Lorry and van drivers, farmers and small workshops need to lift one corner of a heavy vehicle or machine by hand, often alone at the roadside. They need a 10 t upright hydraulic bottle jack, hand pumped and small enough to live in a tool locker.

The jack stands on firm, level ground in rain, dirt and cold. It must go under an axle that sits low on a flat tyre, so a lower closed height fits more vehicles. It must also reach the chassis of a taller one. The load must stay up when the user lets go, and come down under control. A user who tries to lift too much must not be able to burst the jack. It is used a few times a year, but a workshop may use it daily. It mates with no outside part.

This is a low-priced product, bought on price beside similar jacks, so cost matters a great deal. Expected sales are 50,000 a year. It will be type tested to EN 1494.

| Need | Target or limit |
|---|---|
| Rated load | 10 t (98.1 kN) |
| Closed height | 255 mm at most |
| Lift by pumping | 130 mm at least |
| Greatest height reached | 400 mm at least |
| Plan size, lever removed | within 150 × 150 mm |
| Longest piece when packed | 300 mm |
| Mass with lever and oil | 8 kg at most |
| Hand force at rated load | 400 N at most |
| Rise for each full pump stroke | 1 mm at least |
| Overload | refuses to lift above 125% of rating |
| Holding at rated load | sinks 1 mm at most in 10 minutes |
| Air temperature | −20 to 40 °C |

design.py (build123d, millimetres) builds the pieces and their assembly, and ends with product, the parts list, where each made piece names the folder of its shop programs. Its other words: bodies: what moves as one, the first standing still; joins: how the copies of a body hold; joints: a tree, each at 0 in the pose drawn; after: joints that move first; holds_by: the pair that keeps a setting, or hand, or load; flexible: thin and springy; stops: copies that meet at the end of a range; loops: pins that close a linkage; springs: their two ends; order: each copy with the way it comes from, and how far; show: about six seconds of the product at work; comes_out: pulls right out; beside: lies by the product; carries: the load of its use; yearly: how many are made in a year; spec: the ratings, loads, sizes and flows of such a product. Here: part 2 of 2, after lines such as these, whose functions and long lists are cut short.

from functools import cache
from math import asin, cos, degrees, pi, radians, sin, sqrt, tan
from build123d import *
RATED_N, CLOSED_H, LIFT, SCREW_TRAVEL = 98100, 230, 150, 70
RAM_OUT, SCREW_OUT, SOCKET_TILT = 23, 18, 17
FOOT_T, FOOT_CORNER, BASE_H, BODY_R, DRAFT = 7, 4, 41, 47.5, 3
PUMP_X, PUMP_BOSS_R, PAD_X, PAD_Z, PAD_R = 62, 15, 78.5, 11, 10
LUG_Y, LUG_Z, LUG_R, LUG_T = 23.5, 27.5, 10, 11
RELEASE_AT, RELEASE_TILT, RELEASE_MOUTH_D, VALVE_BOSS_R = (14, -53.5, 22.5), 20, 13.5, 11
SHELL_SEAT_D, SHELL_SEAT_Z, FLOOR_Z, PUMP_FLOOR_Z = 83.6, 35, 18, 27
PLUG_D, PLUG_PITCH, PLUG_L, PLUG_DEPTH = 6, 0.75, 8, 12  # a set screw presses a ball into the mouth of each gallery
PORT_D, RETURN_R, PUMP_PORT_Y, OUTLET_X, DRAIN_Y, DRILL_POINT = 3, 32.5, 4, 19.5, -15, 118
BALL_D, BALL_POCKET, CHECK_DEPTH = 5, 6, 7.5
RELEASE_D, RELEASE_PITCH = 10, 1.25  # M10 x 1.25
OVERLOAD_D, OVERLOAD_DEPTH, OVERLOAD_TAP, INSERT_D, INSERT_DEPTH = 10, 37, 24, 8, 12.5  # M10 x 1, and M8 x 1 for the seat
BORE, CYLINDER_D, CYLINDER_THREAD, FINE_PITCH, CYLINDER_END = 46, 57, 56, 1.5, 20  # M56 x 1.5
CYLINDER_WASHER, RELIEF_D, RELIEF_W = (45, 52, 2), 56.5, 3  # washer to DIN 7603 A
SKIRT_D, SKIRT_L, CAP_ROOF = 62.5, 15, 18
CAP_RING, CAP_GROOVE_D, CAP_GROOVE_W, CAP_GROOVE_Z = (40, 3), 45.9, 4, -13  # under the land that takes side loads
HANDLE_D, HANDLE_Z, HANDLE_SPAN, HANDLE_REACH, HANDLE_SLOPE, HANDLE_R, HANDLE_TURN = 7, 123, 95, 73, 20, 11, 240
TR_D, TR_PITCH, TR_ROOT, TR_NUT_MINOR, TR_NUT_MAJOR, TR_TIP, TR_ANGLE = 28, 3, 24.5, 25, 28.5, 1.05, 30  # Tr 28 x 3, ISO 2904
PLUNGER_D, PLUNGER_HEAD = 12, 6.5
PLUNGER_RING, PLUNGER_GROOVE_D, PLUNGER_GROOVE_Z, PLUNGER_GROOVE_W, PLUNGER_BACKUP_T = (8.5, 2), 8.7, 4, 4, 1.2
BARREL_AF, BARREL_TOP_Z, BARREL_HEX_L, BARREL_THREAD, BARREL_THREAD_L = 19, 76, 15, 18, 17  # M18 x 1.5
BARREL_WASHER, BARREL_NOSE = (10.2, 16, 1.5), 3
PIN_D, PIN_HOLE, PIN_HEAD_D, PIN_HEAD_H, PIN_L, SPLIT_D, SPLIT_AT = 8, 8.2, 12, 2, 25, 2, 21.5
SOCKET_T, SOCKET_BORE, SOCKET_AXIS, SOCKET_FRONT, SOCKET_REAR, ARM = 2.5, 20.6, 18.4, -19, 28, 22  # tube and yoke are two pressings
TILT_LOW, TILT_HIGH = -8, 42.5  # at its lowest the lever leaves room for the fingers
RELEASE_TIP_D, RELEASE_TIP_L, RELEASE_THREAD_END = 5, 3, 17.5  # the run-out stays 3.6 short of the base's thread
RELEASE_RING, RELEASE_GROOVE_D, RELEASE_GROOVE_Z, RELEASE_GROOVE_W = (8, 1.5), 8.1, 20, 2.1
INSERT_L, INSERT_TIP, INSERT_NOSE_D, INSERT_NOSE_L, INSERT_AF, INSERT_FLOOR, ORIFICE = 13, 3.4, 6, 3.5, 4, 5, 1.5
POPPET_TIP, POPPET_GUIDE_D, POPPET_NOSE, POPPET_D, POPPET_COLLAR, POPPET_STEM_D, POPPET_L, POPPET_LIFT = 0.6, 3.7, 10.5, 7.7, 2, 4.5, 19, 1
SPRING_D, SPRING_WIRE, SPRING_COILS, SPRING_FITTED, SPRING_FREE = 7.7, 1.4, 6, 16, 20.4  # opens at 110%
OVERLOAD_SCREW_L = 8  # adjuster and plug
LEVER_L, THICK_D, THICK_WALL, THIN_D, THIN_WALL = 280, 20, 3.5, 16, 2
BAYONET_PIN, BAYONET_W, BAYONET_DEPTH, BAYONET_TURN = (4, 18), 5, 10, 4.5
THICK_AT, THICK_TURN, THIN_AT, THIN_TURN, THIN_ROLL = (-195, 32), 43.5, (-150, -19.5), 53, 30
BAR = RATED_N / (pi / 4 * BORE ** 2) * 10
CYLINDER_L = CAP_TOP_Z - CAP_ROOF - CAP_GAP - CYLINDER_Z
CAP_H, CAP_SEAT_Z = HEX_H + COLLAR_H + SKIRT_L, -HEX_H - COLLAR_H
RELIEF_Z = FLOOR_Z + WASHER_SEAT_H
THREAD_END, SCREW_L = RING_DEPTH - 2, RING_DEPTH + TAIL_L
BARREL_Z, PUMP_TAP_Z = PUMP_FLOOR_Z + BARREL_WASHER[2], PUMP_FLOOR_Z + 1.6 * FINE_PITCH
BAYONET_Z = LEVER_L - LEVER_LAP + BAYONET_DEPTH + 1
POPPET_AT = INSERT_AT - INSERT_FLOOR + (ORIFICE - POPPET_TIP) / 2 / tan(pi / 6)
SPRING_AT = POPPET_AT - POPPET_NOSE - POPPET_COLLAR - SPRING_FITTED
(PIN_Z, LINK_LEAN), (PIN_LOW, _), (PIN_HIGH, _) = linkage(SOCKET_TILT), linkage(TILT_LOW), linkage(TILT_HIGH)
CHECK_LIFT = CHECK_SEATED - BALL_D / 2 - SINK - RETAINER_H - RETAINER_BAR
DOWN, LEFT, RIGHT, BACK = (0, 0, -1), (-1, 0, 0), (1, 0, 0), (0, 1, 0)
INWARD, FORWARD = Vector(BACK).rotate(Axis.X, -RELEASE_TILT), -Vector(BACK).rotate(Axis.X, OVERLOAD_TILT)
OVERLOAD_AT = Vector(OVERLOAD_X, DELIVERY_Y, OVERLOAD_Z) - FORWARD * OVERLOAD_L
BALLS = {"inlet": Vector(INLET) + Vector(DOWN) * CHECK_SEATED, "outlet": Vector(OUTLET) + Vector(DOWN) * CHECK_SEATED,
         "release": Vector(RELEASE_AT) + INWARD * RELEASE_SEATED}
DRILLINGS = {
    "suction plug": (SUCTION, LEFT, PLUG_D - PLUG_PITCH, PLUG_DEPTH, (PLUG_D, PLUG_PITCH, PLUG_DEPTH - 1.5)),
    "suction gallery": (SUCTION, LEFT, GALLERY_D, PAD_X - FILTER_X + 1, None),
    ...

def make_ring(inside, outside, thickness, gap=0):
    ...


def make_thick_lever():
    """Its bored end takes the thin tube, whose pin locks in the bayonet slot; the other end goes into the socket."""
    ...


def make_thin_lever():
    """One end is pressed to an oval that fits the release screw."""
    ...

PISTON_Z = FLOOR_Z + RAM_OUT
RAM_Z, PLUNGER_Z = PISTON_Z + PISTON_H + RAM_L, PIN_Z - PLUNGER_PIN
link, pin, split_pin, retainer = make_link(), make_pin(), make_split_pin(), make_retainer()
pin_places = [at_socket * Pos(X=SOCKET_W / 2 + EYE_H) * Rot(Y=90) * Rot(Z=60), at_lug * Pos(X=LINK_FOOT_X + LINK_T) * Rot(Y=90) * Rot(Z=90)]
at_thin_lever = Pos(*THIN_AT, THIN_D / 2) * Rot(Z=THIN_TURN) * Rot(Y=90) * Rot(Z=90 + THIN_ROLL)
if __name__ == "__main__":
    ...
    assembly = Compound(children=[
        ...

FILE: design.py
        *[place * Pos(Z=-SPLIT_AT) * split_pin for place in pin_places],  # Split pin
        Pos(*THICK_AT, THICK_D / 2) * Rot(Z=THICK_TURN) * Rot(Y=90) * Pos(Z=LEVER_L) * Rot(X=180) * Rot(Z=-90) * make_thick_lever(),  # Thick lever tube-1
        at_thin_lever * make_thin_lever(),  # Thin lever tube-1

        at_thin_lever * Pos(-THIN_D / 2, 0, BAYONET_Z) * Rot(Y=90) * make_ring(BAYONET_PIN[0] - 1.6, *BAYONET_PIN),  # Bayonet pin-1
    ])


def made(folder, material, finish, *threads, **more):
    """A made piece. Its threads lie along its z: (male, diameter, pitch, from, to)."""
    listed = [{"male": male, "d": d, "pitch": pitch, "from": [0, 0, a], "to": [0, 0, b]} for male, d, pitch, a, b in threads]
    return {"folder": folder, "material": material, "finish": finish, **({"threads": listed} if listed else {}), **more}


def socket_screw(name, d, pitch, length):
    return {"bought": name, "material": "bolt steel 23MnB4", "finish": "blackened steel",
            "threads": [{"male": True, "d": d, "pitch": pitch, "from": [0, 0, 0], "to": [0, 0, -length]}]}


def put(copy, way, travel, **more):
    return {"put": [copy], "from": list(way), "travel": travel, **more}


BLACK, ABOVE, OUTWARD, REARWARD, LINKS = "black paint", (0, 0, 1), tuple(-INWARD), tuple(-FORWARD), ("outer link", "inner link")
RIVET_AT = [PUMP_X, ARM * cos(radians(SOCKET_TILT)), PIN_Z - ARM * sin(radians(SOCKET_TILT))]
PUMP_DOWN, PUMP_UP = TILT_LOW - SOCKET_TILT, TILT_HIGH - SOCKET_TILT
SCREW_IN, SCREW_UP = -360 * SCREW_OUT / TR_PITCH, 360 * (SCREW_TRAVEL - SCREW_OUT) / TR_PITCH

product = {
    "name": "Hydraulic bottle jack, 10 t",
    "yearly": 50000,
    "pieces": {
        "Base": {**made("base", "ductile iron", BLACK), "threads": [
            {"male": False, "d": CYLINDER_THREAD, "pitch": FINE_PITCH, "from": [0, 0, RELIEF_Z + RELIEF_W], "to": [0, 0, SHELL_SEAT_Z]},
            {"male": False, "d": BARREL_THREAD, "pitch": FINE_PITCH, "from": [PUMP_X, 0, PUMP_TAP_Z], "to": [PUMP_X, 0, BASE_H]},
            *[{"male": False, "d": thread[0], "pitch": thread[1], "from": list(mouth), "to": list(Vector(mouth) + Vector(way) * thread[2])}
              for mouth, way, _, _, thread in DRILLINGS.values() if thread]]},

        "Cylinder": made("cylinder", "steel C45", "steel", (True, CYLINDER_THREAD, FINE_PITCH, 0, CYLINDER_END - RELIEF_W),
                         (True, CYLINDER_THREAD, FINE_PITCH, CYLINDER_L - CYLINDER_END + RELIEF_W, CYLINDER_L)),
        "Shell": made("shell", "mild steel S235", BLACK),
        "Carry handle": made("handle", "mild steel S235", BLACK),
        "Cap": made("cap", "ductile iron", BLACK, (False, CYLINDER_THREAD, FINE_PITCH, -CAP_H, -CAP_ROOF - RELIEF_W)),
        "Ram": made("ram", "steel C45", "polished steel"),
        "Extension screw": made("screw", "steel C45", BLACK),
        "Piston": made("piston", "steel C45", "steel"),
        "Cup": made("cup", "TPU", "blue plastic"),
        "Backup ring": made("backup_ring", "PA6", "white plastic"),
        "Lower gasket": made("lower_gasket", "PA6", "black plastic"),
        "Upper gasket": made("upper_gasket", "PA6", "black plastic"),
        "Pump barrel": made("barrel", "steel C45", BLACK, (True, BARREL_THREAD, FINE_PITCH, BARREL_NOSE, BARREL_THREAD_L)),
        "Plunger": made("plunger", "steel C45", "chrome"),
        "Socket": made("socket", "structural steel S355", BLACK),
        "Socket yoke": made("yoke", "structural steel S355", BLACK),
        "Link": made("link", "structural steel S355", BLACK),
        "Rivet": made("rivet", "bolt steel 23MnB4", BLACK, set=True),
        "Release screw": made("release_screw", "steel C45", BLACK, (True, RELEASE_D, RELEASE_PITCH, RELEASE_TIP_L + 2.5, RELEASE_THREAD_END)),
        "Overload seat": made("overload_seat", "bolt steel 23MnB4", "blackened steel", (True, INSERT_D, 1, INSERT_NOSE_L + 1, INSERT_L)),
        "Overload poppet": made("poppet", "steel C45", "steel"),
        "Overload spring": made("spring", "spring steel", "steel"),
        "Ball retainer": made("retainer", "PA6", "white plastic"),
        "Filter": made("filter", "PA6", "white plastic"),
        "Thick lever tube": made("thick_lever", "structural steel S355", BLACK),
        "Thin lever tube": made("thin_lever", "structural steel S355", BLACK),
        **{name: {"bought": f"BALL {BALL_D}"} for name in ("Check ball", "Release ball", "Plug ball")},
        "Gallery plug": socket_screw("set screw DIN 913 M6 x 0.75 x 8, with locking patch", PLUG_D, PLUG_PITCH, PLUG_L),
        "Overload adjuster": socket_screw("set screw DIN 913 M10 x 1 x 8, with locking patch", OVERLOAD_D, 1, OVERLOAD_SCREW_L),
        "Overload plug": socket_screw("taper plug DIN 906 M10 x 1, with sealing patch", OVERLOAD_D, 1, OVERLOAD_SCREW_L),
        "Bayonet pin": {"bought": "spring pin ISO 8752 {} x {}".format(*BAYONET_PIN), "material": "spring steel", "finish": "blackened steel"},
        "Release O-ring": {"bought": "ORING {}x{}".format(*RELEASE_RING), "material": "rubber NBR"},
        "Cap O-ring": {"bought": "ORING {}x{}".format(*CAP_RING), "material": "rubber NBR"},
        "Plunger O-ring": {"bought": "O-ring {} x {}, 90 Shore A".format(*PLUNGER_RING), "material": "rubber NBR", "finish": "black rubber"},
        "Plunger backup ring": {"bought": "nylon backup ring 8.7 x 12 x 1.2, scarf-cut", "material": "PA6", "finish": "white plastic", "flexible": True},
        "Cylinder washer": {"bought": "copper sealing washer DIN 7603 A 45 x 52 x 2", "material": "copper", "finish": "copper"},
        "Barrel washer": {"bought": "copper sealing washer 10 x 16 x 1.5", "material": "copper", "finish": "copper"},
        "Stop ring": {"bought": "snap ring SW 24 for a shaft, section 1.2 x 1.75", "material": "spring steel", "finish": "blackened steel", "flexible": True},
        "Filler plug": {"bought": "rubber filler plug for an 8 mm hole", "material": "rubber NBR", "finish": "black rubber"},
        "Clevis pin": {"bought": "clevis pin DIN 1434 8 x 25, hardened and tempered to 32 HRC", "material": "alloy steel 42CrMo4", "finish": "zinc steel"},
        "Split pin": {"bought": "split pin ISO 1234 2 x 14", "material": "mild steel S235", "finish": "zinc steel", "flexible": True},  # its legs are bent after fitting
    },
    "bodies": {
        "frame": ["Base-1"],
        "ram": ["Ram-1", "Piston-1", "Backup ring-1", "Cup-1"],
        "screw": ["Extension screw-1", "Stop ring-1"],
        "plunger": ["Plunger-1", "Plunger O-ring-1", "Plunger backup ring-1"],
        "socket": ["Socket-1", "Socket yoke-1", "Rivet-1", "Clevis pin-1", "Split pin-1"],  # the clevis pins turn freely in all their eyes
        "outer link": ["Link-1"],
        "inner link": ["Link-2"],
        "release screw": ["Release screw-1", "Release O-ring-1"],
        "release ball": ["Release ball-1"],
        "inlet ball": ["Check ball-1"],
        "outlet ball": ["Check ball-2"],
        "poppet": ["Overload poppet-1"],
    },
    "joins": [
        ["Carry handle-1", "Shell-1", "weld"],  # MIG, all round both ends; the beads are left out
        ["Piston-1", "Ram-1", "press"],
        ["Socket-1", "Socket yoke-1", "weld"],  # MIG, along both cheeks and at the keel; the beads are left out
        ["Rivet-1", "Socket yoke-1", "stake"],
        ["Bayonet pin-1", "Thin lever tube-1", "press"],
        ["Ball retainer-1", "Base-1", "press"],  # and trapped under the barrel's washer
        ["Ball retainer-2", "Base-1", "press"],  # and trapped under the cylinder's washer
        ["Filter-1", "Base-1", "press"],  # and trapped under the lower gasket
        ["Filler plug-1", "Shell-1", "snap"],
        ["Cup-1", "Piston-1", "snap"],
        ["Stop ring-1", "Extension screw-1", "snap"],
    ],
    "joints": [
        # The ram can also turn. The cup's friction holds it empty, the trapped oil under load; the oil drives it 1.2 a stroke
        {"name": "lift", "type": "slide", "on": "frame", "moves": "ram", "at": [0, 0, PISTON_Z], "axis": ABOVE, "range": [-RAM_OUT, LIFT - RAM_OUT],
         "holds_by": ["Cup-1", "Cylinder-1"]},
        {"name": "extension", "type": "screw", "on": "ram", "moves": "screw", "at": [0, 0, RAM_Z], "axis": ABOVE, "pitch": TR_PITCH, "range": [SCREW_IN, SCREW_UP]},
        {"name": "stroke", "type": "slide", "on": "frame", "moves": "plunger", "at": [PUMP_X, 0, BARREL_TOP_Z], "axis": ABOVE, "range": [PIN_LOW - PIN_Z, PIN_HIGH - PIN_Z]},
        {"name": "pump", "type": "hinge", "on": "plunger", "moves": "socket", "at": [PUMP_X, 0, PIN_Z], "axis": LEFT, "range": [PUMP_DOWN, PUMP_UP],
         "holds_by": ["Plunger O-ring-1", "Pump barrel-1"]},  # with the lever in, it sinks to its stop
        *[{"name": body, "type": "hinge", "on": "socket", "moves": body, "at": RIVET_AT, "axis": RIGHT} for body in LINKS],
        {"name": "release", "type": "screw", "on": "frame", "moves": "release screw", "at": RELEASE_AT, "axis": OUTWARD, "pitch": RELEASE_PITCH,
         "range": [0, 20 * 360], "comes_out": True},  # off its thread after seven turns, it pulls out the rest of the way
        {"name": "release ball", "type": "slide", "on": "frame", "moves": "release ball", "at": list(BALLS["release"]), "axis": OUTWARD,
         "range": [0, 2 * RELEASE_PITCH], "after": {"release": 720}, "holds_by": "load"},  # the screw seats it, the oil lifts it
        *[{"name": name, "type": "slide", "on": "frame", "moves": name + " ball", "at": list(BALLS[name]), "axis": ABOVE, "range": [0, CHECK_LIFT], "holds_by": "load"}
          for name in ("inlet", "outlet")],
        {"name": "overload", "type": "slide", "on": "frame", "moves": "poppet", "at": list(OVERLOAD_AT + FORWARD * POPPET_AT), "axis": REARWARD,
         "range": [0, POPPET_LIFT], "holds_by": "load"},  # no stop: the flow ends its travel
    ],
    "loops": [{"between": [body, "frame"], "at": [PUMP_X, LUG_Y, LUG_Z], "axis": RIGHT} for body in LINKS],
    "stops": [
        {"joint": "lift", "at": -RAM_OUT, "between": ["Piston-1", "Base-1"]},
        {"joint": "lift", "at": LIFT - RAM_OUT, "between": ["Piston-1", "Cap-1"]},  # the bypass hole opens just before
        {"joint": "extension", "at": SCREW_IN, "between": ["Extension screw-1", "Ram-1"]},
        {"joint": "extension", "at": SCREW_UP, "between": ["Stop ring-1", "Ram-1"]},
        {"joint": "pump", "at": PUMP_DOWN, "between": ["Socket yoke-1", "Pump barrel-1"]},
        {"joint": "pump", "at": PUMP_UP, "between": ["Link-1", "Pump barrel-1"]},
        {"joint": "release", "at": 0, "between": ["Release screw-1", "Release ball-1"]},
        {"joint": "inlet", "at": CHECK_LIFT, "between": ["Check ball-1", "Ball retainer-1"]},
        {"joint": "outlet", "at": CHECK_LIFT, "between": ["Check ball-2", "Ball retainer-2"]},
    ],
    "springs": [{"copy": "Overload spring-1", "from": ["frame", list(OVERLOAD_AT + FORWARD * SPRING_AT)],
                 "to": ["poppet", list(OVERLOAD_AT + FORWARD * (SPRING_AT + SPRING_FITTED))]}],
    "order": [
        {"put": ["Base-1"]},
        *[{"put": [name + "-1", name + "-2"], "from": RIGHT, "travel": 20} for name in ("Plug ball", "Gallery plug")],
        {"put": ["Check ball-1", "Check ball-2"], "from": ABOVE, "travel": 35},  # each is struck once with a punch, to coin its seat
        {"put": ["Ball retainer-1", "Ball retainer-2", "Filter-1"], "from": ABOVE, "travel": 25},
        *[put(copy, REARWARD, 55) for copy in ("Overload seat-1", "Overload poppet-1", "Overload spring-1", "Overload adjuster-1", "Overload plug-1")],
        {"group": "release", "steps": [{"put": ["Release screw-1"]}, put("Release O-ring-1", tuple(INWARD), 25)]},
        *[put(copy, OUTWARD, 40) for copy in ("Release ball-1", "@release")],  # the ball is struck in likewise
        *[put(copy, ABOVE, 25) for copy in ("Cylinder washer-1", "Cylinder-1")],  # driven home at 380 N m by a chuck on its outside
        {"group": "ram", "steps": [
            {"put": ["Ram-1"]},
            put("Extension screw-1", ABOVE, SCREW_L, lead=TR_PITCH, at=[0, 0, RAM_Z]),
            put("Stop ring-1", DOWN, 90),
            *[put(copy, DOWN, 20) for copy in ("Piston-1", "Backup ring-1", "Cup-1")]]},
        put("@ram", ABOVE, 160),
        {"group": "bottle", "steps": [{"put": ["Shell-1"]}, put("Carry handle-1", Vector(RIGHT).rotate(Axis.Z, HANDLE_TURN), 20)]},
        {"group": "cap", "steps": [{"put": ["Cap-1"]}, put("Cap O-ring-1", ABOVE, 15)]},
        *[put(copy, ABOVE, 240) for copy in ("Lower gasket-1", "@bottle")],
        *[put(copy, ABOVE, 90) for copy in ("Upper gasket-1", "@cap")],  # tightened to 60 N m, so that undoing it leaves the cylinder fast
        {"group": "plunger", "steps": [{"put": ["Plunger-1"]}, put("Plunger backup ring-1", DOWN, 12), put("Plunger O-ring-1", DOWN, 12)]},
        *[put(copy, ABOVE, 45) for copy in ("Barrel washer-1", "Pump barrel-1", "@plunger")],
        {"group": "linkage", "steps": [{"put": ["Socket yoke-1"]}, put("Socket-1", Vector(ABOVE).rotate(Axis.X, -SOCKET_TILT), 20),
                                       {"put": ["Link-1", "Link-2"], "from": DOWN, "travel": 25}, put("Rivet-1", RIGHT, 25)]},
        put("@linkage", ABOVE, 30),
        {"put": ["Clevis pin-1", "Clevis pin-2"], "from": RIGHT, "travel": 30},
        put("Split pin-1", Vector(ABOVE).rotate(Axis.X, -30 - SOCKET_TILT), 15),
        put("Split pin-2", Vector(ABOVE).rotate(Axis.X, LINK_LEAN), 15),
        put("Filler plug-1", BACK, 10),  # after filling with 310 ml of oil, which is left out
        {"group": "thin lever", "steps": [{"put": ["Thin lever tube-1"]}, put("Bayonet pin-1", Vector(BACK).rotate(Axis.X, THIN_ROLL).rotate(Axis.Z, THIN_TURN), 20)]},
        *[put(copy, ABOVE, 30) for copy in ("Thick lever tube-1", "@thin lever")],
    ],
    "beside": ["Thick lever tube-1", "Thin lever tube-1", "Bayonet pin-1"],  # in use the tubes lock together and plug into the socket
    "carries": [{"on": ["Extension screw-1"], "newtons": RATED_N}],
    "spec": {
        "grams": 7200,
        "loads": [{"on": "Extension screw-1", "newtons": RATED_N, "way": DOWN}, {"in": "Cylinder-1", "bar": round(BAR)}, {"in": "Pump barrel-1", "bar": round(BAR)},
                  {"joint": "pump", "newton_metres": round(RATED_N * (PLUNGER_D / BORE) ** 2 * ARM / 1000)}],
        "flows": [
            {"of": "hydraulic oil", "bar": 1, "in": [0, RETURN_R, 60], "out": [PUMP_X, 0, PUMP_FLOOR_Z + 4], "open": {"inlet": CHECK_LIFT}, "shut": {"inlet": 0}, "bore": 1},
            {"of": "hydraulic oil", "bar": round(BAR), "in": [PUMP_X, 0, PUMP_FLOOR_Z + 4], "out": [0, 0, FLOOR_Z + 8], "open": {"outlet": CHECK_LIFT}, "shut": {"outlet": 0}, "bore": 1},
            {"of": "hydraulic oil", "bar": round(BAR), "in": [0, 0, FLOOR_Z + 8], "out": [0, RETURN_R, 60], "bore": 1,
             "open": {"release": 720, "release ball": 2 * RELEASE_PITCH}, "shut": {"release": 0, "release ball": 0}},
            {"of": "hydraulic oil", "bar": round(BAR), "in": [PUMP_X, 0, PUMP_FLOOR_Z + 4], "out": [0, RETURN_R, 60], "open": {"overload": POPPET_LIFT}, "shut": {"overload": 0}},
        ],
    },
    "show": [
        {"move": {"extension": 1440}, "seconds": 0.8},
        *[step for lift in (40, 80, 120) for step in (
            {"move": {"pump": PUMP_UP, "inlet": CHECK_LIFT, "outlet": 0}, "seconds": 0.5},
            {"move": {"pump": PUMP_DOWN, "inlet": 0, "outlet": CHECK_LIFT, "lift": lift}, "seconds": 0.6})],
        {"move": {"release": 180, "outlet": 0}, "seconds": 0.5},
        {"move": {"lift": 0, "release ball": RELEASE_PITCH / 2 - 0.05}, "seconds": 1.2},
        {"move": {"release": 0, "release ball": 0, "pump": 0, "extension": 0}, "seconds": 0.6},
    ],
}
